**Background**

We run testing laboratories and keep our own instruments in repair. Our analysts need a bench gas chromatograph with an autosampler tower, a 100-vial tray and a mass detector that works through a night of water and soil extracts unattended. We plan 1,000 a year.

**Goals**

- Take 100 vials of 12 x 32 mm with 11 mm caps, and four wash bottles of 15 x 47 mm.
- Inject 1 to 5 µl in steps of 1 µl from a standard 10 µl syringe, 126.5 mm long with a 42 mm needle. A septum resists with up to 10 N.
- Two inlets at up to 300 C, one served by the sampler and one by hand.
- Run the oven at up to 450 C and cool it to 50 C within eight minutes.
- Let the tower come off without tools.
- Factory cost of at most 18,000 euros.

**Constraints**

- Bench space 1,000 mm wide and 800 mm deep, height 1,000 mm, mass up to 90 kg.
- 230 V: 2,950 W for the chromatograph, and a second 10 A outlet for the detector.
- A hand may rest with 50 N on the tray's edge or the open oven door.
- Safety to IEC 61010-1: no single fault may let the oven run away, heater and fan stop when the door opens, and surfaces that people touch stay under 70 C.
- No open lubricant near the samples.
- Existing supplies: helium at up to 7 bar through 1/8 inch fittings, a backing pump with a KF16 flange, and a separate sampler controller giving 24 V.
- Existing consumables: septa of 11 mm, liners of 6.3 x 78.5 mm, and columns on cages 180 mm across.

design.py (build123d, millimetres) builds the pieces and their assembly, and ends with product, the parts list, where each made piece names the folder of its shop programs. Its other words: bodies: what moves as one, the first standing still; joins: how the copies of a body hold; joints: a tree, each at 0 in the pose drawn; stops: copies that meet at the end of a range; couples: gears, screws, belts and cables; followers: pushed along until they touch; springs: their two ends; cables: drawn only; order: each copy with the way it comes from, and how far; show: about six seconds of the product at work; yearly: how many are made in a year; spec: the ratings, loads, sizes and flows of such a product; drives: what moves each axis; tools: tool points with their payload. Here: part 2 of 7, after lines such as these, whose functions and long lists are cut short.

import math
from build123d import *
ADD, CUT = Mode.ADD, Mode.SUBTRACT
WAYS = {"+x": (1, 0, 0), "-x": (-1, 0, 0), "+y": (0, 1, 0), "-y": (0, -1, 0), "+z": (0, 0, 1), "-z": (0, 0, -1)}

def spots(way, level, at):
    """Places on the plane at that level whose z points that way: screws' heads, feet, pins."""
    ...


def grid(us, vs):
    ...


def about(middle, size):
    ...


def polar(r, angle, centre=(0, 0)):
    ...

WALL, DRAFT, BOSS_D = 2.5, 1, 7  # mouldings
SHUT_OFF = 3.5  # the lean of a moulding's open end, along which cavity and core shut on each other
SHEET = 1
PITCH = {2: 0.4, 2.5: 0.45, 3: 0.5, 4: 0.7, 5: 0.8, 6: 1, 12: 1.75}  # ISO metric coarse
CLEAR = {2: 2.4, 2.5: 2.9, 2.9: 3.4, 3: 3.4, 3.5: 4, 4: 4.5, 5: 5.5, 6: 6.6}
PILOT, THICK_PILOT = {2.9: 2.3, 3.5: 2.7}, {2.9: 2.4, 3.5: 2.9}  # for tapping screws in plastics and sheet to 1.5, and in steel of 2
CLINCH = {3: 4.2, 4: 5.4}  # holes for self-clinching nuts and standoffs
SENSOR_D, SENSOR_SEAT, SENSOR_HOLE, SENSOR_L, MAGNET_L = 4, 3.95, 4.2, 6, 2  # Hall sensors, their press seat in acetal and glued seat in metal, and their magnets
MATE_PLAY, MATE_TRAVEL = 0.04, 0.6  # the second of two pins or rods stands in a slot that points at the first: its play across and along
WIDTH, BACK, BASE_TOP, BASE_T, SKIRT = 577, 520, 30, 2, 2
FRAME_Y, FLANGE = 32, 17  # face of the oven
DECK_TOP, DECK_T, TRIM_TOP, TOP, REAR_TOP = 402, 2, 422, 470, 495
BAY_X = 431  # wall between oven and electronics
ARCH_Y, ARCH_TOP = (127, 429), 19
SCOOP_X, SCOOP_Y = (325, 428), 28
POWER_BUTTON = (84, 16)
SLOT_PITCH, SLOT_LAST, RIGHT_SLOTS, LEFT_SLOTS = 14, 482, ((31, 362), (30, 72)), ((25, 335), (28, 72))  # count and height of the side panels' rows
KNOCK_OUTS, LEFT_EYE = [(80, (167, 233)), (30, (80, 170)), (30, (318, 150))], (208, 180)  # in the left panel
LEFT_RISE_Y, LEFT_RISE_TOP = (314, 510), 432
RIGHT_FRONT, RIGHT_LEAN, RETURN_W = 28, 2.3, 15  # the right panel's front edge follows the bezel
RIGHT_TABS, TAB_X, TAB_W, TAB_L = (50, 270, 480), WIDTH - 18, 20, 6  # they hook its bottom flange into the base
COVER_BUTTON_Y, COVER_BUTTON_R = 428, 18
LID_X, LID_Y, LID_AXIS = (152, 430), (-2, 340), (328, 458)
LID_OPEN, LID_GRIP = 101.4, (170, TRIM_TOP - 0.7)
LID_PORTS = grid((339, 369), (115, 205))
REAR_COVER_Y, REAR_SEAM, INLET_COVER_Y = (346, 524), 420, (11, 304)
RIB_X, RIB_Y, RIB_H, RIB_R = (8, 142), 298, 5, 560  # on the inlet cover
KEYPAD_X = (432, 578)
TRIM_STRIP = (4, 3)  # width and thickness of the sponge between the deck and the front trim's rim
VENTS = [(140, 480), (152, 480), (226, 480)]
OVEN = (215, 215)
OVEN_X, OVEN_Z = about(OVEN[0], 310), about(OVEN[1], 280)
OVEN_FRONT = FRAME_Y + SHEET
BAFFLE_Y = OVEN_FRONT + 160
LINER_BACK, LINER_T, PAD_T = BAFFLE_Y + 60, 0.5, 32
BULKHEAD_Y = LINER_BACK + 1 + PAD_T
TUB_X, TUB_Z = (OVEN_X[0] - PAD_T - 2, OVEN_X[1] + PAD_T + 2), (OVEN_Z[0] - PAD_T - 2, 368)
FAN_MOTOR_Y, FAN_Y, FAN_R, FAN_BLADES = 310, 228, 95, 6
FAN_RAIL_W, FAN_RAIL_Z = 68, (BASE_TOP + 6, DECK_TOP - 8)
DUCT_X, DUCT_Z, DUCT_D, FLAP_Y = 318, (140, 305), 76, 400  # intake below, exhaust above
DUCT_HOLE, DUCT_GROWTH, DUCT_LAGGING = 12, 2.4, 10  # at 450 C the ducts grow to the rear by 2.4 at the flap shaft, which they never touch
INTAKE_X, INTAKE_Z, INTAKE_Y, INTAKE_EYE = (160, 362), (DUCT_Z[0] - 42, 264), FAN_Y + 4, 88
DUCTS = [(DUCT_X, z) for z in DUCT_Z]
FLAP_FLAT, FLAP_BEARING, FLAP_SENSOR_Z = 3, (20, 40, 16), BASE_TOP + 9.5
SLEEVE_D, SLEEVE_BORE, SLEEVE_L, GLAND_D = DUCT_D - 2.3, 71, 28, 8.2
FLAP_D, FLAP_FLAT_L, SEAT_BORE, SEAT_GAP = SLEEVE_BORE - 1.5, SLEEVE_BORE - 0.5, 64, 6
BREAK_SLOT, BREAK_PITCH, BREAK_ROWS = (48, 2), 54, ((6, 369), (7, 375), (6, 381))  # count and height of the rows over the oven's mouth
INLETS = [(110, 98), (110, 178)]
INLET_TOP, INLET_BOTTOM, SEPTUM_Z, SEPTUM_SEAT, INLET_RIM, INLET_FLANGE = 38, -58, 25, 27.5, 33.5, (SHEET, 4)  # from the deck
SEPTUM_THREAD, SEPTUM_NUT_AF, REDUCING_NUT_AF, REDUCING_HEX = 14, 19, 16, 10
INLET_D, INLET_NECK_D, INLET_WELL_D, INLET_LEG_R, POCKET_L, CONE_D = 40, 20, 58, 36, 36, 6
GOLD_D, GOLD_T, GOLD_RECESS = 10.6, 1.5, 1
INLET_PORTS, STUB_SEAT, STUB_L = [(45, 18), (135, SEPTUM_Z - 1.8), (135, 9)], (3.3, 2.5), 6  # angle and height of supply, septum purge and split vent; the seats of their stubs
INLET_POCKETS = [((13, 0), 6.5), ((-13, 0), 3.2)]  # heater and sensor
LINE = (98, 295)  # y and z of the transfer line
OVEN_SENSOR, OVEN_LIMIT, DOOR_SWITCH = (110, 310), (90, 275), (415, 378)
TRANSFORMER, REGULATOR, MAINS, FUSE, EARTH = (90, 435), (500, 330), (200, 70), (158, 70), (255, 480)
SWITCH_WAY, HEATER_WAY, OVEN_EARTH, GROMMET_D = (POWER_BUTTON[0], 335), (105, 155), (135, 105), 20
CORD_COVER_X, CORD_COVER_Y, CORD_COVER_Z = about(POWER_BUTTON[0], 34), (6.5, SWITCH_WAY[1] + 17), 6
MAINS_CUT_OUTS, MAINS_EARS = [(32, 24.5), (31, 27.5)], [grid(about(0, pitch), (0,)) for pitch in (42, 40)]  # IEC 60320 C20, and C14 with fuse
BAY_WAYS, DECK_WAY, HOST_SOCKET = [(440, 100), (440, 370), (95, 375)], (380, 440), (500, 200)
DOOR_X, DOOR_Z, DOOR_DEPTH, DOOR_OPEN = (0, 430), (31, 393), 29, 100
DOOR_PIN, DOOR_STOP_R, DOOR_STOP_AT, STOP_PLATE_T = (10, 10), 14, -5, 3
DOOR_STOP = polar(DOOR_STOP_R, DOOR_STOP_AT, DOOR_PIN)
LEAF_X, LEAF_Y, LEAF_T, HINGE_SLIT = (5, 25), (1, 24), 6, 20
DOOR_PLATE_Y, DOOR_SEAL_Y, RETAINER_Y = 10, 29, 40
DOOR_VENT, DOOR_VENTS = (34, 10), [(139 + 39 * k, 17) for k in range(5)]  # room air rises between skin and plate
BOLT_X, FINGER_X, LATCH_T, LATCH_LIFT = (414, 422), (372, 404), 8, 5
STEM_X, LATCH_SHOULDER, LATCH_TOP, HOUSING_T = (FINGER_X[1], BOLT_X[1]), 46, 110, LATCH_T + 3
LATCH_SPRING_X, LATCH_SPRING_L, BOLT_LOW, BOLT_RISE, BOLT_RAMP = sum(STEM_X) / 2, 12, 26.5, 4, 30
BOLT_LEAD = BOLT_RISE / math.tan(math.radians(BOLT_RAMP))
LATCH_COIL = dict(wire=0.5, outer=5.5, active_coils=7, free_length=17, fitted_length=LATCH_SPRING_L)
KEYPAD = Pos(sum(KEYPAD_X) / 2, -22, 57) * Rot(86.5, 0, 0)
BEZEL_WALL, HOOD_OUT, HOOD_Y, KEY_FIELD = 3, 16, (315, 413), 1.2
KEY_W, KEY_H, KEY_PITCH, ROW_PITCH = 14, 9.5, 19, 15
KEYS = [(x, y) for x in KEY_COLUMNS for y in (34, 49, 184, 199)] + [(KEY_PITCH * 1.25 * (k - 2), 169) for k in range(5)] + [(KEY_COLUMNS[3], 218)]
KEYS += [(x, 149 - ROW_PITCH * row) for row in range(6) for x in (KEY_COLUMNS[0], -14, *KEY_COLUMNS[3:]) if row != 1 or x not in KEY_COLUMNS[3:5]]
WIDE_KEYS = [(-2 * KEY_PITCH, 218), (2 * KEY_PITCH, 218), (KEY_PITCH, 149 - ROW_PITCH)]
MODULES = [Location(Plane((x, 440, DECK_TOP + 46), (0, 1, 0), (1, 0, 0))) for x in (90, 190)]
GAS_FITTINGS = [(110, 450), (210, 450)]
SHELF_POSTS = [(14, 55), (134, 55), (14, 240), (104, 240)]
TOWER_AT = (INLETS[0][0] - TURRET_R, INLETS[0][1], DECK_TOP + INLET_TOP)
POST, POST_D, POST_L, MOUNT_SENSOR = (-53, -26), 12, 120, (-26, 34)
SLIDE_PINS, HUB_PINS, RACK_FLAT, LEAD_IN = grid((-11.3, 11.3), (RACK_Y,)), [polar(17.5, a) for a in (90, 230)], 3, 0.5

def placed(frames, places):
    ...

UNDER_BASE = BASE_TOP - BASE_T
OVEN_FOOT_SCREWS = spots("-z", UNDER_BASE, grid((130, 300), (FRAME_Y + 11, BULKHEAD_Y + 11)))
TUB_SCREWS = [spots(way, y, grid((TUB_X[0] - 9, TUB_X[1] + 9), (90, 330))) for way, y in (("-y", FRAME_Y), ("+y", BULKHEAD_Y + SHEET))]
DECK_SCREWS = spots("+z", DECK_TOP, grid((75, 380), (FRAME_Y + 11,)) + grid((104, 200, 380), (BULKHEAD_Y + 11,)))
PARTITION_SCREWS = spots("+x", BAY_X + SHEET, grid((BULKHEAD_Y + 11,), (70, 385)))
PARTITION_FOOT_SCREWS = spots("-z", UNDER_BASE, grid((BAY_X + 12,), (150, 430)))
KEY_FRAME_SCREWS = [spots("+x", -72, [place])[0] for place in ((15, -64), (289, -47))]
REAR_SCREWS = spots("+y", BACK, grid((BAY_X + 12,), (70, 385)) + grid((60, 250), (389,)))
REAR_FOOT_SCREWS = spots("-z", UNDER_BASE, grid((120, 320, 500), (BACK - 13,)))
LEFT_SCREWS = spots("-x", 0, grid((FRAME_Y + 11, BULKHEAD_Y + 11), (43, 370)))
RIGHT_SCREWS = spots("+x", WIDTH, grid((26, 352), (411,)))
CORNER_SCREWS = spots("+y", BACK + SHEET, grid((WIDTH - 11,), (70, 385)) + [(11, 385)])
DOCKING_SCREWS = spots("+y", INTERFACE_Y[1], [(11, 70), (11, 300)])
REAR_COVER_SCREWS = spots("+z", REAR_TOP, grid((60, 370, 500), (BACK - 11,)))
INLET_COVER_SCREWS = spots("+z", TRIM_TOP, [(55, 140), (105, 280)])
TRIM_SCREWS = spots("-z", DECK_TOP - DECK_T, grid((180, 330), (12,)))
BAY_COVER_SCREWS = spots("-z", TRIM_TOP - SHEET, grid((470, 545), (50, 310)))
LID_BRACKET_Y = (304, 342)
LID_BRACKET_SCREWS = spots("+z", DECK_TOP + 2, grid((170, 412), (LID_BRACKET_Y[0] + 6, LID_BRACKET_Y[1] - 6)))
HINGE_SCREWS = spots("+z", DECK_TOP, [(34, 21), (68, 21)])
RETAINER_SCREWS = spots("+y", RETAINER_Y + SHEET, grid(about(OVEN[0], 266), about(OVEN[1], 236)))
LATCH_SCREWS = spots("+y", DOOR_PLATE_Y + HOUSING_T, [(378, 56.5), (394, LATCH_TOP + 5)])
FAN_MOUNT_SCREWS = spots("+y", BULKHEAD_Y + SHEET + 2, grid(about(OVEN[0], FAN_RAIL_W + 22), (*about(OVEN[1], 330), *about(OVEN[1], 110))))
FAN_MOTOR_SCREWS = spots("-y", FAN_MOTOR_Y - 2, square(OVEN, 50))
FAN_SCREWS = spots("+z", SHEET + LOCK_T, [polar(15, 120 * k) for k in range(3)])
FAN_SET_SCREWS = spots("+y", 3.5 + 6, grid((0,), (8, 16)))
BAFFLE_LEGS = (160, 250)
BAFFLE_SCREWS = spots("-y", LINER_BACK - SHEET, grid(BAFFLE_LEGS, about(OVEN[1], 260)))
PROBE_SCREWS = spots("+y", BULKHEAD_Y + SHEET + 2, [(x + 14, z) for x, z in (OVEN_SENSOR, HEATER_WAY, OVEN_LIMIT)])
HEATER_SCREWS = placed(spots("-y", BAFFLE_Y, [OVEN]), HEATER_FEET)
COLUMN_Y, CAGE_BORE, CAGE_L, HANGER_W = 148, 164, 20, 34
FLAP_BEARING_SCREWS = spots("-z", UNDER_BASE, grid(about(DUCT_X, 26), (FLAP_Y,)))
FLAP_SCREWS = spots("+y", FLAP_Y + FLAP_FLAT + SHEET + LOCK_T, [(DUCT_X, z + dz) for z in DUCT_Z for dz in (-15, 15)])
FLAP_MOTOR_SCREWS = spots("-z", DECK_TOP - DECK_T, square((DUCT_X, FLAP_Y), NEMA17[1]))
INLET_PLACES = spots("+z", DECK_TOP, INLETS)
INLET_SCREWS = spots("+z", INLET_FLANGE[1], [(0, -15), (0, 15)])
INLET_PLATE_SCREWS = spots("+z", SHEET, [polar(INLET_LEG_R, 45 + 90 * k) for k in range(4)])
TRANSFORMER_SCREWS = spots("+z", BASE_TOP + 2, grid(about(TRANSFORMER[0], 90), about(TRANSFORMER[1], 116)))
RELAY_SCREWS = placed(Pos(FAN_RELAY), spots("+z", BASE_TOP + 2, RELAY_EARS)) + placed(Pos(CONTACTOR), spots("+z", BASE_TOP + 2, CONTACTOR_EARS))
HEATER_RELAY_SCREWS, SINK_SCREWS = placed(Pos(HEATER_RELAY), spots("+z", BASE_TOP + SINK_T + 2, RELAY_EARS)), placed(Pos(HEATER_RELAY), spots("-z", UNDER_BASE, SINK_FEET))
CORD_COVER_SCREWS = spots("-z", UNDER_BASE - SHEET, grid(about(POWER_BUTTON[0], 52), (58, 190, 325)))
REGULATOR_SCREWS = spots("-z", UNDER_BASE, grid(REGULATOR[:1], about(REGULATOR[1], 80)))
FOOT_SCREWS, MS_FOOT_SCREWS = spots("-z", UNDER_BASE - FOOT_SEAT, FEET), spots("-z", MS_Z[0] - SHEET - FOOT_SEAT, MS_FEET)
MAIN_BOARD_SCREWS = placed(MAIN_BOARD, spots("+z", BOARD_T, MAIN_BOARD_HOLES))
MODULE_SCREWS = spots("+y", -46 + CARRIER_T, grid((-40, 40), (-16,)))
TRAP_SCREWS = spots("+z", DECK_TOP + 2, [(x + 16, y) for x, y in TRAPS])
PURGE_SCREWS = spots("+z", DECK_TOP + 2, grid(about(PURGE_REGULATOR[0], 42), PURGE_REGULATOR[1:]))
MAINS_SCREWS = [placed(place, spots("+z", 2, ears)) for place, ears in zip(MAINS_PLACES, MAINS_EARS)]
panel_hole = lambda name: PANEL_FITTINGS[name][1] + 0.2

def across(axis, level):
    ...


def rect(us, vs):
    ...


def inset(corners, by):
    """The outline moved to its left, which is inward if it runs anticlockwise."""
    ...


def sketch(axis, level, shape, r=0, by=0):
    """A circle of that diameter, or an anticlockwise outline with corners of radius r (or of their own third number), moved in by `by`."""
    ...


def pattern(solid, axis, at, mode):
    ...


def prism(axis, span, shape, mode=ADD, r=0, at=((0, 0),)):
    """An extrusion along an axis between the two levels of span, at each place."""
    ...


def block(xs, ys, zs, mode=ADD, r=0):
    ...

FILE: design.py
def mate_slot(span, d, pair):
    """For the second of two pins along z. It only stops turning, so their distance may scatter."""
    (x0, y0), (x1, y1) = pair
    with BuildSketch(Plane.XY.offset(span[0])) as slot:
        with Locations((x1, y1)):
            SlotOverall(d + MATE_TRAVEL, d + MATE_PLAY, rotation=math.degrees(math.atan2(y1 - y0, x1 - x0)))
    extrude(slot.sketch, span[1] - span[0], mode=CUT)


def tapered(axis, span, shape, mode=ADD, r=0, at=((0, 0),), by=0, edge=0, lean=DRAFT):
    """An extrusion with draft, which narrows from the first level to the second; the edge of its narrow end may be rounded."""
    with BuildPart() as one:
        extrude(sketch("z", 0, shape, r, by), abs(span[1] - span[0]), taper=lean)
        if edge:
            fillet(one.faces().sort_by(Axis.Z)[-1].edges(), edge)
    plane = across(axis, span[0])
    pattern(plane * (one.part if (span[1] > span[0]) == (sum(plane.z_dir) > 0) else one.part.mirror(Plane.XY)), axis, at, mode)


def hollow(axis, span, shape, r=5, edge=3, wall=WALL, lean=DRAFT):
    """The room in a moulded shell; its corners are rounded with half the wall at least."""
    depth, inside = abs(span[1] - span[0]) - wall, max(edge - wall, wall / 2)
    corner = max(r, wall + inside + depth * math.tan(math.radians(lean)) + 0.2)
    tapered(axis, (span[0], span[0] + math.copysign(depth, span[1] - span[0])), shape, CUT, corner, by=wall, edge=inside, lean=lean)


def cup(axis, span, shape, r=5, edge=3, wall=WALL, lean=DRAFT):
    """A moulded shell that is open at the first level and shut at the second."""
    tapered(axis, span, shape, r=r, edge=edge, lean=lean)
    hollow(axis, span, shape, r, edge, wall, lean)


def bosses(axis, span, at, d=BOSS_D, hole=PILOT[2.9], depth=17):
    """Screw bosses that stand from the first level to the second."""
    tapered(axis, span, d, at=at, lean=0.6)
    tapered(axis, (span[1], span[1] + math.copysign(min(depth, abs(span[1] - span[0])), span[0] - span[1])), hole + 0.1, CUT, at=at, lean=0.55)


def fold(axis, span, path, t, r=None):
    """Bent sheet: path is the face that lies outside its first bend, and span its width along the bends."""
    r, points = r or t, [Vector(*p) for p in path]
    turns = [math.copysign(1, (b - a).cross(c - b).Z) for a, b, c in zip(points, points[1:], points[2:])]
    ends = [Vector(-way.Y, way.X).normalized() * t * turns[0] for way in (points[1] - points[0], points[-1] - points[-2])]
    beyond = [tuple(p)[:2] for p in (2 * points[0] - points[1], 2 * points[-1] - points[-2])]
    other = [tuple(points[0] + ends[0]), *inset([beyond[0], *path, beyond[1], (1e4, 3e4)], t * turns[0])[2:-3], tuple(points[-1] + ends[1])]
    radii = [0, *(r + t * (turn == turns[0]) for turn in turns), 0]
    outline = [(*p, radius) for p, radius in zip(path, radii)] + [(*p[:2], radius and 2 * r + t - radius) for p, radius in zip(other, radii)][::-1]
    prism(axis, span, outline[::int(turns[0])])


def pan(xs, ys, zs, **flanges):
    """A sheet with flanges. x0=20 bends its edge at the low x up to the level 20; x0=[(20, 5, 50), ...] does so from 5 to 50 along that edge."""
    spans = dict(x=xs, y=ys, z=zs)
    thin = min(spans, key=lambda a: spans[a][1] - spans[a][0])
    t = spans[thin][1] - spans[thin][0]
    flat = {a: (low + 2.5 * t * (a + "0" in flanges), high - 2.5 * t * (a + "1" in flanges)) for a, (low, high) in spans.items()}
    block(*flat.values())
    for (axis, end), runs in flanges.items():
        along = next(a for a in "xyz" if a not in (axis, thin))
        for level, *run in runs if isinstance(runs, list) else [(runs,)]:
            face, edge = spans[thin][level < spans[thin][0]], spans[axis][int(end)]
            path = [(flat[axis][int(end)], face), (edge, face), (edge, level)]
            fold(along, run or flat[along], [p if axis < thin else p[::-1] for p in path], t)


def turned(profile, mode=ADD):
    """A body of revolution about z from its (radius, z) outline."""
    with BuildSketch(Plane.XZ) as half:
        Polygon(*profile, align=None)
    revolve(half.sketch, Axis.Z, mode=mode)


def holes(places, d, depth=6, above=0):
    """Holes for the screws at these places."""
    with Locations(*[place * Pos(0, 0, (above - depth) / 2) for place in places]):
        Cylinder(d / 2, depth + above, mode=CUT)


def lead_ins(places, d, size=LEAD_IN):
    """Chamfers at the mouths of holes."""
    with Locations(*[place * Pos(0, 0, -size) for place in places]):
        Cone(d / 2, d / 2 + size, size, align=(Align.CENTER, Align.CENTER, Align.MIN), mode=CUT)


def drill_points(places, d, depth):
    """Holes that end in the drill's point, where a smaller one goes on from it."""
    holes(places, d, depth)
    with Locations(*[place * Pos(0, 0, -depth) for place in places]):
        Cone(0, d / 2, 0.3 * d, align=(Align.CENTER, Align.CENTER, Align.MAX), mode=CUT)


def tapped(places, d, depth):
    """Blind threads down to depth under the screws' heads, drilled three pitches deeper."""
    holes(places, d, depth)
    holes(places, d - PITCH[d], depth + 3 * PITCH[d])


# ---------------------------------------------------------------- mainframe: base, frame and panels
def door_vents(span):
    prism("z", span, rect(*(about(0, size) for size in DOOR_VENT)), CUT, r=3, at=DOOR_VENTS)


def make_base():
    with BuildPart() as base:
        pan((0, WIDTH), (2, BACK), (UNDER_BASE, BASE_TOP), x0=SKIRT, x1=SKIRT, y1=SKIRT, y0=[(SKIRT, 2.5 * BASE_T, SCOOP_X[0]), (SKIRT, SCOOP_X[1], WIDTH - 2.5 * BASE_T)])
        prism("x", (-1, WIDTH + 1), rect(ARCH_Y, (-9, ARCH_TOP)), CUT, r=3)
        block((LEAF_X[0], LEAF_X[1] + 2), (0, 7), (UNDER_BASE - LEAF_T - 1, BASE_TOP), CUT)  # the hinge leaf shows in this notch
        block(LEAF_X, (5.5, 7), (UNDER_BASE, BASE_TOP))
        prism("z", (UNDER_BASE, BASE_TOP), rect((TAB_X - 0.1, TAB_X + 2.1), about(0, TAB_W + 1)), CUT, at=grid((0,), RIGHT_TABS))
        prism("z", (UNDER_BASE, BASE_TOP), [(SCOOP_X[0] + 5, 6), (FINGER_X[1] + 4, 6), (FINGER_X[1] + 4, SCOOP_Y - 3, 3), (SCOOP_X[0] + 27, SCOOP_Y - 3, 20)], CUT)
        block((BOLT_X[0] - 1, BOLT_X[1] + 1), (DOOR_PLATE_Y - 0.4, DOOR_PLATE_Y + LATCH_T + 1), (UNDER_BASE, BASE_TOP), CUT)
        prism("y", (0, 6), rect(about(POWER_BUTTON[0], 25), about(POWER_BUTTON[1], 10)), CUT)
        prism("z", (UNDER_BASE, BASE_TOP), 4.98, CUT, at=[DOOR_PIN])
        prism("z", (UNDER_BASE, BASE_TOP), GROMMET_D, CUT, at=[SWITCH_WAY])
        prism("z", (UNDER_BASE, BASE_TOP), 4, CUT, at=[EARTH])
        door_vents((UNDER_BASE, BASE_TOP))
        holes(OVEN_FOOT_SCREWS + PARTITION_FOOT_SCREWS + REAR_FOOT_SCREWS + FLAP_BEARING_SCREWS, CLEAR[3.5])
        holes(REGULATOR_SCREWS + SINK_SCREWS, CLEAR[3])
        holes(TRANSFORMER_SCREWS + RELAY_SCREWS + FOOT_SCREWS + CORD_COVER_SCREWS, THICK_PILOT[3.5])
    return base.part


def make_hinge_leaf():
    """Welded under the base; the lower door pin's hole is reamed through both."""
    with BuildPart() as leaf:
        span = (UNDER_BASE - LEAF_T, UNDER_BASE)
        block(LEAF_X, LEAF_Y, span, r=3)
        prism("z", span, 4.98, CUT, at=[DOOR_PIN])
    return leaf.part


def make_cord_cover():
    """Shuts in the mains switch and its leads under the base"""
    with BuildPart() as cover:
        (left, right), (front, back), low = CORD_COVER_X, CORD_COVER_Y, CORD_COVER_Z
        fold("y", (front, back - 2.5), [(left - 15, UNDER_BASE), (left, UNDER_BASE), (left, low + SHEET), (right, low + SHEET), (right, UNDER_BASE), (right + 15, UNDER_BASE)], SHEET)
        pan((left + 1.5, right - 1.5), (back - 10, back), (low, low + SHEET), y1=UNDER_BASE - 0.5)
        holes(CORD_COVER_SCREWS, CLEAR[3.5])
    return cover.part


def make_latch_pocket():
    with BuildPart() as pocket:
        fold("z", (SKIRT, UNDER_BASE), [(SCOOP_X[0] + 0.5, 5), (SCOOP_X[0] + 26, SCOOP_Y), (SCOOP_X[1] - 0.5, SCOOP_Y), (SCOOP_X[1] - 0.5, 5)], SHEET, r=3)
    return pocket.part


def make_oven_front():
    """Three staggered rows of slots over the mouth are a thermal break: with the oven at 450 C the deck stays at 60 to 90 C under the front trim"""
    with BuildPart() as front:
        back = FRAME_Y + FLANGE
        pan((SHEET, BAY_X), (FRAME_Y, OVEN_FRONT), (BASE_TOP, DECK_TOP - DECK_T), x0=back, x1=back, z0=back, z1=back)
        prism("y", (FRAME_Y, OVEN_FRONT), rect(OVEN_X, OVEN_Z), CUT, r=2)
        prism("y", (FRAME_Y, OVEN_FRONT), rect(*(about(0, size) for size in BREAK_SLOT)), CUT, r=0.9,
              at=[(OVEN[0] + BREAK_PITCH * (k - (count - 1) / 2), z) for count, z in BREAK_ROWS for k in range(count)])
        prism("y", (FRAME_Y, OVEN_FRONT), panel_hole("Door switch"), CUT, at=[DOOR_SWITCH])
        holes(TUB_SCREWS[0], CLEAR[3.5])
        holes(OVEN_FOOT_SCREWS + DECK_SCREWS + LEFT_SCREWS + placed(KEYPAD, KEY_FRAME_SCREWS), PILOT[3.5])
    return front.part


def make_bulkhead():
    with BuildPart() as wall:
        span, back = (BULKHEAD_Y, BULKHEAD_Y + SHEET), BULKHEAD_Y + FLANGE
        pan((SHEET, BAY_X), span, (BASE_TOP, DECK_TOP - DECK_T), x0=back, x1=back, z0=back, z1=back)
        prism("y", span, DUCT_D + 2, CUT, at=DUCTS)
        prism("y", span, 12.3, CUT, at=[OVEN, OVEN_SENSOR, HEATER_WAY, OVEN_LIMIT])
        prism("y", span, 4, CUT, at=[OVEN_EARTH])
        holes(TUB_SCREWS[1], CLEAR[3.5])
        holes(FAN_MOUNT_SCREWS, CLINCH[4])
        holes(OVEN_FOOT_SCREWS + DECK_SCREWS + LEFT_SCREWS + PARTITION_SCREWS + PROBE_SCREWS, PILOT[3.5])
    return wall.part


def make_oven_tub():
    with BuildPart() as tub:
        (left, right), (bottom, top) = TUB_X, TUB_Z
        fold("y", (OVEN_FRONT + 2.5, BULKHEAD_Y - 2.5), [(left, top), (left, bottom), (right, bottom), (right, top)], SHEET)
        for side, out in (((left, left + SHEET), left - 16), ((right - SHEET, right), right + 16)):
            pan(side, (OVEN_FRONT, BULKHEAD_Y), (bottom + 5, top), y0=out, y1=out)
        prism("x", (left, left + SHEET), 30, CUT, at=[LINE])
        holes(TUB_SCREWS[0] + TUB_SCREWS[1], PILOT[3.5])
    return tub.part


def make_deck():
    with BuildPart() as deck:
        span = (DECK_TOP - DECK_T, DECK_TOP)
        stiffener = (FRAME_Y + FLANGE + 3, BULKHEAD_Y - 3)  # carries the sampler's bracket
        pan((SHEET, BAY_X), (3, BACK - SHEET), span, y1=380, x0=[(380, *stiffener)])
        for corner in ((3, stiffener[0] - 2), (stiffener[1] + 2, BACK - 8)):
            block((SHEET, 8), corner, span)
        prism("z", span, INLET_WELL_D, CUT, at=INLETS)
        prism("z", span, 23, CUT, at=[(DUCT_X, FLAP_Y)])
        prism("z", span, 6, CUT, at=[DOOR_PIN, DOOR_STOP])
        prism("z", span, 24, CUT, at=[DECK_WAY])
        prism("z", span, CLINCH[4], CUT, at=SHELF_POSTS)
        holes(DECK_SCREWS, CLEAR[3.5])
        holes(HINGE_SCREWS, CLEAR[4])
        holes(TRIM_SCREWS + FLAP_MOTOR_SCREWS, CLEAR[3])
        holes(placed(INLET_PLACES, INLET_PLATE_SCREWS), THICK_PILOT[2.9])
        holes(INLET_COVER_SCREWS, THICK_PILOT[3.5], 25)
        holes(LID_BRACKET_SCREWS + TRAP_SCREWS + PURGE_SCREWS + REAR_SCREWS + CORNER_SCREWS + placed(MODULES, MODULE_SCREWS), THICK_PILOT[3.5])
    return deck.part


def make_partition():
    with BuildPart() as wall:
        span, roof = (BAY_X, BAY_X + SHEET), (TRIM_TOP - SHEET, TRIM_TOP)
        pan(span, (OVEN_FRONT, BACK - SHEET), (BASE_TOP, TRIM_TOP), z0=BAY_X + 19, z1=BAY_X + 19, y1=BAY_X + 19)
        pan((BAY_X + 5, WIDTH - SHEET), (18, BACK - 3.5), roof, x1=DECK_TOP)
        prism("x", span, 30, CUT, at=BAY_WAYS)
        holes(PARTITION_SCREWS + placed(KEYPAD, KEY_FRAME_SCREWS), CLEAR[3.5])
        holes(BAY_COVER_SCREWS, CLEAR[2.9])
        holes(PARTITION_FOOT_SCREWS + REAR_SCREWS + RIGHT_SCREWS, PILOT[3.5])
        holes(MAIN_BOARD_SCREWS, CLINCH[3], 13)
    return wall.part


def make_rear_panel():
    with BuildPart() as panel:
        span, top = (BACK - SHEET, BACK), REAR_TOP - WALL
        pan((2, WIDTH - 2), span, (BASE_TOP, DECK_TOP), z0=[(BACK - 19, 5, BAY_X - 2), (BACK - 19, BAY_X + 22, WIDTH - 5)])
        block((REAR_SEAM + 1, WIDTH - 2), span, (DECK_TOP, TRIM_TOP - SHEET))
        for raised in ((20, 400), (440, 560)):
            pan(raised, span, (DECK_TOP, top), z1=BACK - FLANGE)
        block((VENTS[0][0] - 12, VENTS[-1][0] + 12), (VENTS[0][1] - 10, BACK - FLANGE), (top - SHEET, top))  # carries the vents, so that the cover lifts off them
        prism("z", (top - SHEET, top), panel_hole("Vent"), CUT, at=VENTS)
        prism("y", span, DUCT_D + 2, CUT, at=DUCTS)
        prism("y", span, rect(*(about(0, size + 0.4) for size in MAINS_CUT_OUTS[0])), CUT, at=[MAINS])
        prism("y", span, panel_hole("Fuse holder"), CUT, at=[FUSE])
        prism("y", span, 8, CUT, at=GAS_FITTINGS)
        prism("y", span, panel_hole("Socket"), CUT, at=[HOST_SOCKET])
        prism("y", span, rect(about(0, 5), about(0, 60)), CUT, r=2, at=grid(range(50, 240, SLOT_PITCH), (160, 260)))
        holes(REAR_SCREWS, CLEAR[3.5])
        holes(REAR_FOOT_SCREWS + CORNER_SCREWS + DOCKING_SCREWS + REAR_COVER_SCREWS + MAINS_SCREWS[0], PILOT[3.5])
    return panel.part


def side_panel_details(span, rows, top):
    """The rows of vent slots, and the round tongue that stands up into the rear cover."""
    prism("x", span, 2 * COVER_BUTTON_R, at=[(COVER_BUTTON_Y, top)])
    prism("x", span, rect(about(0, 5), about(0, 39)), CUT, r=1, at=[(SLOT_LAST - SLOT_PITCH * k, z) for count, z in rows for k in range(count)])


def knock_out(span, d, at):
    """A disc that hangs on four bridges."""
    with BuildSketch(across("x", span[0])) as slit:
        Circle(d / 2)
        Circle(d / 2 - 1, mode=CUT)
        for turn in (45, 135):
            Rectangle(2 * d, 2, rotation=turn, mode=CUT)
    pattern(extrude(slit.sketch, span[1] - span[0], WAYS["+x"], mode=Mode.PRIVATE), "x", [at], CUT)


def make_left_panel():
    with BuildPart() as panel:
        span = (0, SHEET)
        pan(span, (FRAME_Y, BACK + SHEET), (BASE_TOP + 0.5, DECK_TOP), y1=19)
        prism("x", span, rect(LEFT_RISE_Y, (DECK_TOP - 10, LEFT_RISE_TOP)), r=3)
        side_panel_details(span, LEFT_SLOTS, LEFT_RISE_TOP)
        prism("x", span, 80, CUT, at=[LINE])
        prism("x", span, rect(about(0, 5), about(0, 16)), CUT, r=2, at=[LEFT_EYE])
        for d, at in KNOCK_OUTS:
            knock_out(span, d, at)
        holes(LEFT_SCREWS + CORNER_SCREWS + DOCKING_SCREWS, CLEAR[3.5])
    return panel.part


def make_right_panel():
    """A return flange stiffens the front edge. The bottom flange stands on the base, and its three tabs hook into it"""
    span, top, back = (WIDTH - SHEET, WIDTH), TRIM_TOP - 0.5, RIGHT_FRONT + 12
    edge, sill = Pos(0, RIGHT_FRONT, BASE_TOP) * Rot(RIGHT_LEAN, 0, 0), BASE_TOP + SHEET
    front = lambda z: (RIGHT_FRONT + 2.5 - (z - BASE_TOP) * math.tan(math.radians(RIGHT_LEAN)), z)
    with BuildPart() as flange:
        fold("z", (3, top - BASE_TOP - 3), [(WIDTH, 5), (WIDTH, 0), (WIDTH - RETURN_W, 0)], SHEET)
    with BuildPart() as panel:
        pan(span, (back - 6, BACK + SHEET), (BASE_TOP, top), y1=WIDTH - 19, z0=[(WIDTH - RETURN_W, back - 6, BACK - 21)])
        prism("x", span, [front(BASE_TOP + 2.5), (back, BASE_TOP + 2.5), (back, top), front(top)])
        add(edge * flange.part)
        for y in RIGHT_TABS:
            fold("y", about(y, TAB_W), [(TAB_X + 6, sill), (TAB_X, sill), (TAB_X, BASE_TOP - TAB_L)], SHEET)
        side_panel_details(span, RIGHT_SLOTS, TRIM_TOP)
        holes(RIGHT_SCREWS + CORNER_SCREWS, CLEAR[3.5])
    return panel.part


# ---------------------------------------------------------------- oven
def make_liner():
    with BuildPart() as liner:
        left, right, back = OVEN_X[0] - LINER_T, OVEN_X[1] + LINER_T, LINER_BACK + LINER_T
        fold("z", (OVEN_Z[0] + LINER_T, OVEN_Z[1] - LINER_T), [(left, OVEN_FRONT), (left, back), (right, back), (right, OVEN_FRONT)], LINER_T)
        prism("y", (LINER_BACK, back), DUCT_D - 2, CUT, at=DUCTS)
        prism("y", (LINER_BACK, back), 12, CUT, at=[OVEN])
        prism("y", (LINER_BACK, back), 14, CUT, at=[HEATER_WAY])  # slides along the heater's bush
        prism("y", (LINER_BACK, back), 4, CUT, at=[OVEN_SENSOR])
        prism("y", (LINER_BACK, back), 7, CUT, at=[OVEN_LIMIT])
        prism("x", (left, OVEN_X[0]), 26, CUT, at=[LINE])
        holes(BAFFLE_SCREWS, CLEAR[3])
    return liner.part


def liner_plate(span, rim):
    pan((OVEN_X[0] - 2 * LINER_T, OVEN_X[1] + 2 * LINER_T), (OVEN_FRONT, LINER_BACK + 2 * LINER_T), span, x0=rim, x1=rim, y1=rim)


def make_liner_floor():
    with BuildPart() as floor:
        liner_plate((OVEN_Z[0] - LINER_T, OVEN_Z[0]), OVEN_Z[0] + 6)
    return floor.part


def make_liner_roof():
    with BuildPart() as roof:
        liner_plate((OVEN_Z[1], OVEN_Z[1] + LINER_T), OVEN_Z[1] - 6)
        prism("z", (OVEN_Z[1], OVEN_Z[1] + LINER_T), 20, CUT, at=INLETS)
    return roof.part


def make_intake_box():
    """Leads the lower duct to the eye of the fan, which so draws room air in and drives oven air out of the upper duct: about 14 l/s, or 450 to 50 C in six minutes."""
    with BuildPart() as box:
        span = (INTAKE_Y, INTAKE_Y + SHEET)
        pan(INTAKE_X, span, INTAKE_Z, x0=LINER_BACK, x1=LINER_BACK, z0=LINER_BACK, z1=LINER_BACK)
        prism("y", span, INTAKE_EYE, CUT, at=[OVEN])
    return box.part


def make_fan_bracket():
    """A hat rail from base to deck. The motor rocks on it at about 70 Hz, three times its speed."""
    with BuildPart() as bracket:
        wall, (left, right) = BULKHEAD_Y + SHEET, about(OVEN[0], FAN_RAIL_W)
        fold("z", FAN_RAIL_Z, [(left - 19, wall), (left, wall), (left, FAN_MOTOR_Y - 2), (right, FAN_MOTOR_Y - 2), (right, wall), (right + 19, wall)], 2)
        prism("y", (FAN_MOTOR_Y - 2, FAN_MOTOR_Y), 24.2, CUT, at=[OVEN])
        holes(FAN_MOUNT_SCREWS + FAN_MOTOR_SCREWS, CLEAR[4])
    return bracket.part


def make_fan_wheel():
    """It is balanced on its hub to G 6.3, by grinding the blades' tips."""
    with BuildPart() as blade:
        pan((0, FAN_R - 3), (-11, 11), (0, SHEET), y1=[(26, 48, FAN_R - 3)])
    with BuildPart() as wheel:
        prism("z", (0, SHEET), 60)
        with PolarLocations(0, FAN_BLADES):
            add(blade.part)
        prism("z", (0, SHEET), 20.2, CUT)
        holes(FAN_SCREWS, CLEAR[3])
    return wheel.part


def make_fan_hub():
    with BuildPart() as hub:
        turned([(4.01, -6), (19, -6), (19, 0), (10, 0), (10, 21.5), (9.5, 22), (4.01, 22)])
        holes(FAN_SCREWS, 3, 8)
        holes(FAN_SET_SCREWS, 4, 8, 1)
    return hub.part


def make_baffle():
    with BuildPart() as baffle:
        span, (bottom, top) = (BAFFLE_Y, BAFFLE_Y + SHEET), about(OVEN[1], 240)
        block(about(OVEN[0], 260), span, (bottom + 2.5, top - 2.5))
        for x in BAFFLE_LEGS:
            for z, out in ((bottom, -1), (top, 1)):
                fold("x", about(x, 20), [(BAFFLE_Y, z - 5 * out), (BAFFLE_Y, z), (LINER_BACK - SHEET, z), (LINER_BACK - SHEET, z + 16 * out)], SHEET)
        cells = [(OVEN[0] + 14 * (i + j % 2 / 2), OVEN[1] + 14 * math.sin(math.radians(60)) * j) for i in range(-7, 8) for j in range(-7, 8)]
        prism("y", span, [polar(6.5, 30 + 60 * k) for k in range(6)], CUT, at=[c for c in cells if math.dist(c, OVEN) < 78])
        holes(BAFFLE_SCREWS + HEATER_SCREWS, CLEAR[3])
    return baffle.part


def make_column_hanger():
    """A hook, spot welded to the baffle; the column's cage hangs on it."""
    with BuildPart() as hanger:
        under, lip = OVEN[1] + math.sqrt(CAGE_BORE ** 2 - HANGER_W ** 2) / 2 - 1.5, COLUMN_Y - CAGE_L - 3.5
        fold("x", about(OVEN[0], HANGER_W), [(BAFFLE_Y, under + 28), (BAFFLE_Y, under), (lip, under), (lip, under + 10)], 1.5)
    return hanger.part

def make_duct():
    with BuildPart() as duct:
        span = (LINER_BACK + LINER_T - FLAP_Y, BACK + 2 - FLAP_Y)
        prism("y", span, DUCT_D)
        prism("y", span, DUCT_D - 2, CUT)
        prism("z", about(0, 2 * DUCT_D), DUCT_HOLE, CUT, at=[(0, -DUCT_GROWTH / 2)])
    return duct.part


def make_flap_shaft():
    with BuildPart() as shaft:
        prism("z", (BASE_TOP + 3, DECK_TOP - 22), 8, at=[(DUCT_X, FLAP_Y)])
        holes(spots("+y", FLAP_Y + 4, [(DUCT_X, FLAP_SENSOR_Z)]), SENSOR_HOLE, MAGNET_L + 0.6)
        for z in DUCT_Z:
            block(about(DUCT_X, 10), (FLAP_Y + FLAP_FLAT, FLAP_Y + 5), about(z, FLAP_FLAT_L), CUT)
        holes(FLAP_SCREWS, 3, 10)
    return shaft.part


def make_flap_bearing():
    """The flap shaft's foot turns and slides in it, on the cool base. Its Hall sensor sees the shaft's magnet when the flaps are shut."""
    with BuildPart() as bearing:
        (wide, long, high), span = FLAP_BEARING, (BASE_TOP, BASE_TOP + FLAP_BEARING[2])
        block(about(DUCT_X, long), about(FLAP_Y, wide), span)
        prism("z", span, 8.15, CUT, at=[(DUCT_X, FLAP_Y)])
        prism("y", (FLAP_Y, FLAP_Y + wide / 2), SENSOR_HOLE, CUT, at=[(DUCT_X, FLAP_SENSOR_Z)])
        holes(FLAP_BEARING_SCREWS, THICK_PILOT[3.5], BASE_T + high)
    return bearing.part


def make_flap():
    with BuildPart() as flap:
        prism("y", (FLAP_FLAT, FLAP_FLAT + SHEET), FLAP_D)
        prism("y", (0, 5), CLEAR[3], CUT, at=[(0, -15), (0, 15)])
    return flap.part


def make_flap_sleeve():
    """The flap's body and the shaft's gland. The shaft keeps it in place while the growing duct slides over it, and it covers the duct's two holes."""
    with BuildPart() as sleeve:
        r, end = SLEEVE_D / 2, SLEEVE_L / 2
        turned([(SLEEVE_BORE / 2, -end), (r, -end), (r, end - LEAD_IN), (r - LEAD_IN, end), (SLEEVE_BORE / 2, end)])
        prism("y", about(0, DUCT_D), GLAND_D, CUT)
    return sleeve.part


def make_flap_seat():
    """Two are welded into each sleeve, one before and one behind the flap, which shuts on them with a lap of 2.75."""
    with BuildPart() as seat:
        prism("z", (0, SHEET), SLEEVE_BORE)
        prism("z", (0, SHEET), SEAT_BORE, CUT)
        block((-SLEEVE_BORE, SEAT_GAP), about(0, 2 * SLEEVE_BORE), (0, SHEET), CUT)
    return seat.part


def inlet_ports():
    return [Rot(0, 0, angle) * spots("+x", INLET_NECK_D / 2, [(0, z)])[0] for angle, z in INLET_PORTS]


def make_inlet_body():
    """Split inlet for a liner of 6.3 x 78.5 and a septum of 11; M14 x 1 above and M12 x 1 below. The bead at its foot, 9 mm2, bites the gold seal at 3 N m.
    Carrier gas enters below the liner's mouth, and the purge leaves above it, right under the septum."""
    low, (under, over), r, neck, nut = INLET_BOTTOM, INLET_FLANGE, INLET_D / 2, INLET_NECK_D / 2, SEPTUM_THREAD / 2
    with BuildPart() as body:
        turned([(3.3, low), (3.7, low), (4.1, low + 0.4), (5.4, low + 0.4), (6, low + 1), (6, low + 9), (5.3, low + 9), (5.3, low + 11), (6, low + 11), (6, under), (r, under), (r, over), (neck, over),
                (neck, INLET_RIM - 0.5), (neck - 0.5, INLET_RIM), (nut, INLET_RIM), (nut, SEPTUM_SEAT + 1.5), (nut + 0.2, SEPTUM_SEAT + 1.5), (nut + 0.2, SEPTUM_SEAT - 0.5), (5.55, SEPTUM_SEAT - 0.5),
                (5.55, SEPTUM_Z), (4.4, SEPTUM_Z), (4.4, 15), (3.3, 15)])
        holes(INLET_SCREWS, CLEAR[3], 3)
        prism("z", INLET_FLANGE, 3.1, CUT, at=[place for place, _ in INLET_POCKETS])
        holes(inlet_ports(), 1.6, 8)
        drill_points(inlet_ports(), *STUB_SEAT)
    return body.part


def make_inlet_plate():
    """The hot inlet hangs in the deck's well by four thin legs, which pass 11 W."""
    with BuildPart() as plate:
        span = (0, SHEET)
        prism("z", span, INLET_D)
        with PolarLocations(0, 2, 45, 180):
            Box(2 * INLET_LEG_R, 6, SHEET, align=(Align.CENTER, Align.CENTER, Align.MIN))
        prism("z", span, 9, at=[tuple(p.position)[:2] for p in INLET_PLATE_SCREWS])
        prism("z", span, 12.3, CUT)
        prism("z", span, 3.1, CUT, at=[place for place, _ in INLET_POCKETS])
        holes(INLET_SCREWS + INLET_PLATE_SCREWS, CLEAR[3])
    return plate.part


def make_inlet_block():
    with BuildPart() as heater:
        r = INLET_D / 2
        turned([(6.05, -44), (r - 0.5, -44), (r, -43.5), (r, 0), (6.05, 0)])
        for place, d in INLET_POCKETS:
            prism("z", (-POCKET_L, 0), d, CUT, at=[place])
        tapped(INLET_SCREWS, 3, 14)
    return heater.part


def hexagon(across_flats):
    return [polar(across_flats / math.sqrt(3), 60 * k) for k in range(6)]


def spanner_flats(span, across_flats):
    with BuildSketch(Plane.XY.offset(span[0])) as waste:
        Circle(across_flats)
        Polygon(*hexagon(across_flats), align=None, mode=CUT)
    extrude(waste.sketch, span[1] - span[0], mode=CUT)


def make_septum_nut(flats=True):
    """Its hexagon stands clear above the shelf, and seats on the inlet's rim when the septum is squeezed by 0.5."""
    with BuildPart() as nut:
        seat, r, throat = SEPTUM_SEAT, SEPTUM_THREAD / 2, INLET_TOP - (CONE_D / 2 - 0.6) / math.tan(math.radians(59))  # the cone leads the needle in
        turned([(0.6, seat), (r - 0.6, seat), (r, seat + 0.6), (r, INLET_RIM - 1.6), (r - 0.7, INLET_RIM - 1.6), (r - 0.7, INLET_RIM), (10.75, INLET_RIM), (10.75, INLET_TOP - 0.7), (9.5, INLET_TOP),
                (CONE_D / 2, INLET_TOP), (0.6, throat)])
        if flats:
            spanner_flats((INLET_RIM, INLET_TOP), SEPTUM_NUT_AF)
    return nut.part


def make_reducing_nut(flats=True):
    """A recess under the thread's relief centres the gold seal within 0.05, so that its grooves end inside the body's bead."""
    low = INLET_BOTTOM - GOLD_T
    rim, seat = low + GOLD_RECESS, (GOLD_D + 0.1) / 2
    with BuildPart() as nut:
        turned([(2.5, low - 7), (7.8, low - 7), (9, low - 6.3), (9, low + 9.5), (6, low + 9.5), (6, rim + 2), (6.2, rim + 2), (6.2, rim), (seat + 0.15, rim), (seat, rim - 0.15), (seat, low), (2.5, low)])
        if flats:
            spanner_flats((low - 7, low - 7 + REDUCING_HEX), REDUCING_NUT_AF)
    return nut.part


# ---------------------------------------------------------------- oven door
def stop_slot(top, t, width):
    """The stop pin runs in this slot"""
    with BuildSketch(Plane.XY.offset(top)) as slot:
        SlotArc(Edge.make_circle(DOOR_STOP_R, Plane(DOOR_PIN), DOOR_STOP_AT, DOOR_STOP_AT + DOOR_OPEN), width)
    extrude(slot.sketch, -t, mode=CUT)


def make_door_skin():
    with BuildPart() as skin:
        pan(DOOR_X, (0, SHEET), DOOR_Z, x0=DOOR_DEPTH - 4, x1=DOOR_DEPTH, z0=DOOR_DEPTH, z1=DOOR_DEPTH)
        prism("z", (DOOR_Z[0], DOOR_Z[0] + SHEET), 5.2, CUT, at=[DOOR_PIN])
        prism("z", (DOOR_Z[1] - SHEET, DOOR_Z[1]), 5.8, CUT, at=[DOOR_PIN])  # the stop plate under it bears on the pins
        for xs in (FINGER_X, BOLT_X):
            block((xs[0] - 1.8, xs[1] + 1.8), (DOOR_PLATE_Y - 0.2, DOOR_PLATE_Y + LATCH_T + 0.3), (DOOR_Z[0], DOOR_Z[0] + SHEET), CUT)
        block((2.5, HINGE_SLIT), (0, 2.5), (DOOR_Z[1] - 2.5, DOOR_Z[1]), CUT)
        stop_slot(DOOR_Z[1], SHEET, 5.8)
        door_vents(DOOR_Z)
    return skin.part


def make_stop_plate():
    with BuildPart() as plate:
        span = (DOOR_Z[1] - SHEET - STOP_PLATE_T, DOOR_Z[1] - SHEET)
        block((2.5, 60), (2.5, DOOR_DEPTH + 1), span, r=2)
        prism("z", span, 5.2, CUT, at=[DOOR_PIN])
        stop_slot(span[1], STOP_PLATE_T, 5.2)
    return plate.part


def make_door_plate():
    with BuildPart() as plate:
        pan((DOOR_X[0] + SHEET, DOOR_X[1] - SHEET), (DOOR_PLATE_Y - SHEET, DOOR_PLATE_Y), (44, 384), x0=DOOR_DEPTH - 5, x1=DOOR_DEPTH - 1)
        holes(RETAINER_SCREWS, CLINCH[3], 36)
        holes(LATCH_SCREWS, PILOT[3.5], 32)
    return plate.part


def make_door_pad():
    """Sewn into silica cloth, which is the oven's front wall. With the oven at 450 C the vented skin stays near 60 C."""
    with BuildPart() as pad:
        prism("y", (DOOR_PLATE_Y, DOOR_SEAL_Y), rect(about(OVEN[0], 334), about(OVEN[1], 304)), r=12)
        prism("y", (DOOR_SEAL_Y, RETAINER_Y), rect(about(OVEN[0], 296), about(OVEN[1], 270)), r=12)
        holes(RETAINER_SCREWS, 7, 36)
    return pad.part


def make_pad_retainer():
    with BuildPart() as frame:
        prism("y", (RETAINER_Y, RETAINER_Y + SHEET), rect(about(OVEN[0], 286), about(OVEN[1], 256)), r=10)
        prism("y", (RETAINER_Y, RETAINER_Y + SHEET), rect(about(OVEN[0], 246), about(OVEN[1], 216)), CUT, r=6)
        holes(RETAINER_SCREWS, CLEAR[3])
    return frame.part


def make_hinge_plate():
    with BuildPart() as plate:
        span = (DOOR_Z[1] + 1, DECK_TOP - DECK_T)
        block((3, 76), (2, 28), span, r=3)
        prism("z", span, 4.98, CUT, at=[DOOR_PIN, DOOR_STOP])
        holes(HINGE_SCREWS, 4, 9)
    return plate.part


def make_latch():
    """Its stem is guided over 55, in line with the spring, 5 off the bolt and 25 off the finger: it would jam only above a friction of 1.1."""
    with BuildPart() as latch:
        sill, back = DOOR_Z[0] + SHEET, DOOR_PLATE_Y + LATCH_T
        prism("y", (DOOR_PLATE_Y, back), [(FINGER_X[0], 20, 2), (FINGER_X[1], 20, 2), (FINGER_X[1], sill, 1.6), (BOLT_X[0], sill, 1.6), (BOLT_X[0], BOLT_LOW), (BOLT_X[1], BOLT_LOW),
                                          (STEM_X[1], LATCH_TOP, 2), (STEM_X[0], LATCH_TOP, 2), (STEM_X[0], LATCH_SHOULDER, 2), (FINGER_X[0], LATCH_SHOULDER, 2)])
        prism("x", (BOLT_X[0] - 1, BOLT_X[1] + 1), [(back - BOLT_LEAD, BOLT_LOW), (back, BOLT_LOW), (back, BOLT_LOW + BOLT_RISE)], CUT)  # lead-in
    return latch.part


def make_latch_housing():
    with BuildPart() as housing:
        (left, right), low, knee, top = (FINGER_X[0] - 4, STEM_X[1] + 4), DOOR_Z[0] + 3, LATCH_SHOULDER + 16, LATCH_TOP + LATCH_SPRING_L + 4
        prism("y", (DOOR_PLATE_Y, DOOR_PLATE_Y + HOUSING_T), [(left, low), (right, low), (right, top), (STEM_X[0] - 18, top), (STEM_X[0] - 18, knee, 4.5), (left, knee)], r=2)
        pocket, guide, stop, end = (DOOR_PLATE_Y, DOOR_PLATE_Y + LATCH_T + 0.2), (STEM_X[0] - 0.1, STEM_X[1] + 0.1), LATCH_SHOULDER + LATCH_LIFT, LATCH_TOP + LATCH_LIFT + 0.5
        prism("y", pocket, [(FINGER_X[0] - 0.5, low - 6), (guide[1], low - 6), (guide[1], end), (guide[0], end), (guide[0], stop, 2.5), (FINGER_X[0] - 0.5, stop)], CUT, r=1.6)
        prism("y", pocket, rect(about(LATCH_SPRING_X, 8.5), (LATCH_TOP, LATCH_TOP + LATCH_SPRING_L)), CUT, r=1.6)
        holes(LATCH_SCREWS, CLEAR[3.5], HOUSING_T)
    return housing.part


def coil(wire, outer, fitted_length, **_):
    with BuildPart() as spring:
        turned(rect((outer / 2 - wire, outer / 2), (0, fitted_length)))
    return spring.part


def make_latch_spring():
    return coil(**LATCH_COIL)


# ---------------------------------------------------------------- top covers
def gas_way(y, top=DECK_TOP + 12):
    """A notch in a cover's rim for gas lines and leads."""
    tapered("z", (DECK_TOP - 1, top), rect((60, 135), about(y, 12)), CUT, lean=3)


def make_inlet_cover():
    with BuildPart() as rib:
        tapered("z", (TRIM_TOP, TRIM_TOP + RIB_H + 1), rect(RIB_X, about(RIB_Y, 1.8)), lean=2)
        prism("y", about(RIB_Y, 4), 2 * RIB_R, Mode.INTERSECT, at=[(sum(RIB_X) / 2, TRIM_TOP + RIB_H - RIB_R)])
    with BuildPart() as cover:
        at = [tuple(p.position)[:2] for p in INLET_COVER_SCREWS]
        cup("z", (DECK_TOP, TRIM_TOP), rect((0, LID_X[0] - 2), INLET_COVER_Y), r=3.5, edge=1.5)
        tapered("z", (TRIM_TOP - WALL, DECK_TOP), 9, at=at)
        tapered("z", (TRIM_TOP, DECK_TOP), 4.6, CUT, at=at)
        prism("z", (TRIM_TOP - WALL, TRIM_TOP), INLET_WELL_D + 6, CUT, at=INLETS)  # the inlets' heat rises through these
        prism("z", (TRIM_TOP - WALL, TRIM_TOP), 15, CUT, at=SHELF_POSTS + on_shelf(TOWER_AT, [POST]))
        add(rib.part)
        gas_way(INLET_COVER_Y[1])
    return cover.part


def make_front_trim():
    with BuildPart() as trim:
        front, scoop = LID_Y[0], (352, 424)
        cup("z", (DECK_TOP, TRIM_TOP), rect(LID_X, (front, 26)), r=3.5, edge=1)
        block((LID_X[0] - 1, LID_X[1] + 1), (2, 27), (DECK_TOP - 1, DECK_TOP + TRIM_STRIP[1]), CUT)  # room for the sponge; the front wall hangs clear before the deck
        bosses("z", (TRIM_TOP - WALL, DECK_TOP), [tuple(p.position)[:2] for p in TRIM_SCREWS])
        prism("x", scoop, [(front + 1.5, TRIM_TOP - 10), (front + 11, TRIM_TOP - 1.5), (front + 1.5, TRIM_TOP - 1.5)])
        fillet(trim.edges().filter_by(Axis.X).filter_by(lambda edge: abs(edge.length - (scoop[1] - scoop[0])) < 0.1), WALL / 2)
        prism("x", (scoop[0] + 2, scoop[1] - 2), [(front - 1, TRIM_TOP - 9), (front + 9, TRIM_TOP), (front + 9, TRIM_TOP + 1), (front - 1, TRIM_TOP + 1)], CUT)  # room for the fingers under the lid
    return trim.part


def make_detector_lid(drilled=True):
    with BuildPart() as lid:
        roof = (TOP - WALL, TOP)
        cup("z", (TRIM_TOP, TOP), rect(LID_X, (LID_Y[0], LID_Y[1] + 20)))
        tapered("z", (TOP + 1, TRIM_TOP - 1), rect((LID_X[0] - 9, LID_X[1] + 9), (LID_Y[1], LID_Y[1] + 30)), CUT, lean=SHUT_OFF)
        prism("z", roof, 14, CUT, at=LID_PORTS)
        block((400, 424), (50, LID_Y[1] - 8), (TOP - 0.6, TOP), CUT, r=3)
        prism("z", roof, rect(about(0, 16), about(0, 4)), CUT, r=1.5, at=grid((412,), range(60, 330, 10)))
        prism("x", about(LID_X[1], 8), 24, CUT, at=[LID_GRIP])
        if drilled:
            prism("x", LID_X, 3.97, CUT, at=[LID_AXIS])
    return lid.part


def make_lid_bracket():
    with BuildPart() as bracket:
        left, right, low, (front, back), (y, z) = LID_X[0] + 3.5, LID_X[1] - 3.5, DECK_TOP + 8, LID_BRACKET_Y, LID_AXIS
        fold("y", LID_BRACKET_Y, [(left, low), (left, DECK_TOP), (right, DECK_TOP), (right, low)], 2)
        for ear in ((left, left + 2), (right - 2, right)):
            prism("x", ear, [(front, low), (back, low), (y + 4.5, low + 22), (y + 4.5, z + 5, 2), (y - 7.5, z + 5, 2)])
        prism("x", LID_X, 4.3, CUT, at=[LID_AXIS])
        holes(LID_BRACKET_SCREWS, CLEAR[3.5])
    return bracket.part


def make_pneumatics_cover():
    with BuildPart() as cover:
        main, step = rect((0, REAR_SEAM), REAR_COVER_Y), rect((1, LID_X[0] - 2), (INLET_COVER_Y[1] + 1, REAR_COVER_Y[0] + 20))
        for outline, top in ((main, REAR_TOP), (step, 478)):
            tapered("z", (DECK_TOP, top), outline, r=5, edge=3)
        fillet(cover.edges(Select.NEW), WALL / 2)  # where the step meets the front wall
        for outline, top in ((main, REAR_TOP), (step, 478)):
            hollow("z", (DECK_TOP, top), outline)
        gas_way(INLET_COVER_Y[1] + 1)
        tapered("z", (DECK_TOP - 1, LEFT_RISE_TOP + 0.5), rect((-9, 7), (LEFT_RISE_Y[0] - 2.4, LEFT_RISE_Y[1] + 2.4)), CUT, lean=3)  # the left panel stands in this notch
        prism("x", (-2, 6), 2 * COVER_BUTTON_R + 2, CUT, at=[(COVER_BUTTON_Y, LEFT_RISE_TOP - 0.5)])
        tapered("z", (DECK_TOP - 1, 470), rect((70, 250), about(REAR_COVER_Y[1], 16)), CUT, lean=3)
        prism("z", (REAR_TOP - WALL, REAR_TOP), 10.2, CUT, at=VENTS)
        holes(REAR_COVER_SCREWS, CLEAR[3.5])
    return cover.part


def make_rear_cover():
    with BuildPart() as cover:
        cup("z", (TRIM_TOP, REAR_TOP), rect((REAR_SEAM + 1, KEYPAD_X[1]), REAR_COVER_Y))
        prism("x", (WIDTH - 6, WIDTH + 2), 2 * COVER_BUTTON_R + 2, CUT, at=[(COVER_BUTTON_Y, TRIM_TOP - 0.5)])
        holes(REAR_COVER_SCREWS, CLEAR[3.5])
    return cover.part


def make_electronics_cover():
    with BuildPart() as cover:
        cup("z", (TRIM_TOP, TOP), rect(KEYPAD_X, (11.2, REAR_COVER_Y[0] - 2)), r=4, edge=1.5)
        bosses("z", (TOP - WALL, TRIM_TOP), [tuple(p.position)[:2] for p in BAY_COVER_SCREWS])
    return cover.part


# ---------------------------------------------------------------- keypad column
def hood_outline(z, half, bottom, top):
    """The display hood's section; its lower edge sags by 5."""
    with BuildSketch(Plane.XY.offset(z)) as section:
        with BuildLine():
            ThreePointArc((-half, bottom), (0, bottom - 5), (half, bottom))
            Polyline((half, bottom), (half, top), (-half, top), (-half, bottom))
        make_face()
    return section.sketch


def bezel_body(wall, mode):
    """Column and hood; with a wall, the room in them, whose corners are rounded with half of it."""
    column = [sketch("z", z, rect(about(0, width), (bottom + wall * slope, 330)), by=0) for z, width, bottom, slope in
              ((-52, 144.8 - 2 * wall, -23.4, 1), (-26, 144.2 - 2 * wall, -22.4, 1), (-wall, 143.6 - 2 * wall, 0, 0.45))]
    hood = [hood_outline(z, half - wall, bottom, top - wall) for z, half, bottom, top in
            ((-24, 73.3, 291 + wall * 1.2, HOOD_Y[1] + 2.3), (HOOD_OUT - wall, 72.7, HOOD_Y[0] + wall * 0.6, HOOD_Y[1]))]
    for sections in (column, hood):
        with BuildPart() as body:
            loft(sections, ruled=True)
            if wall:
                levels = body.edges().group_by(Axis.Z)
                knee = [edge for level in levels[2:-1:2] for edge in level if edge.center().Y < 0]
                fillet(knee + [edge for level in (*levels[1::2], levels[-1]) for edge in level], wall / 2)
        add(body.part, mode=mode)


def keys(span, gap, mode, lean=0, r=1.5):
    for width, at in ((KEY_W, KEYS), (KEY_W + KEY_PITCH, WIDE_KEYS)):
        tapered("z", span, rect(about(0, width + 2 * gap), about(0, KEY_H + 2 * gap)), mode, r=r, at=at, lean=lean)
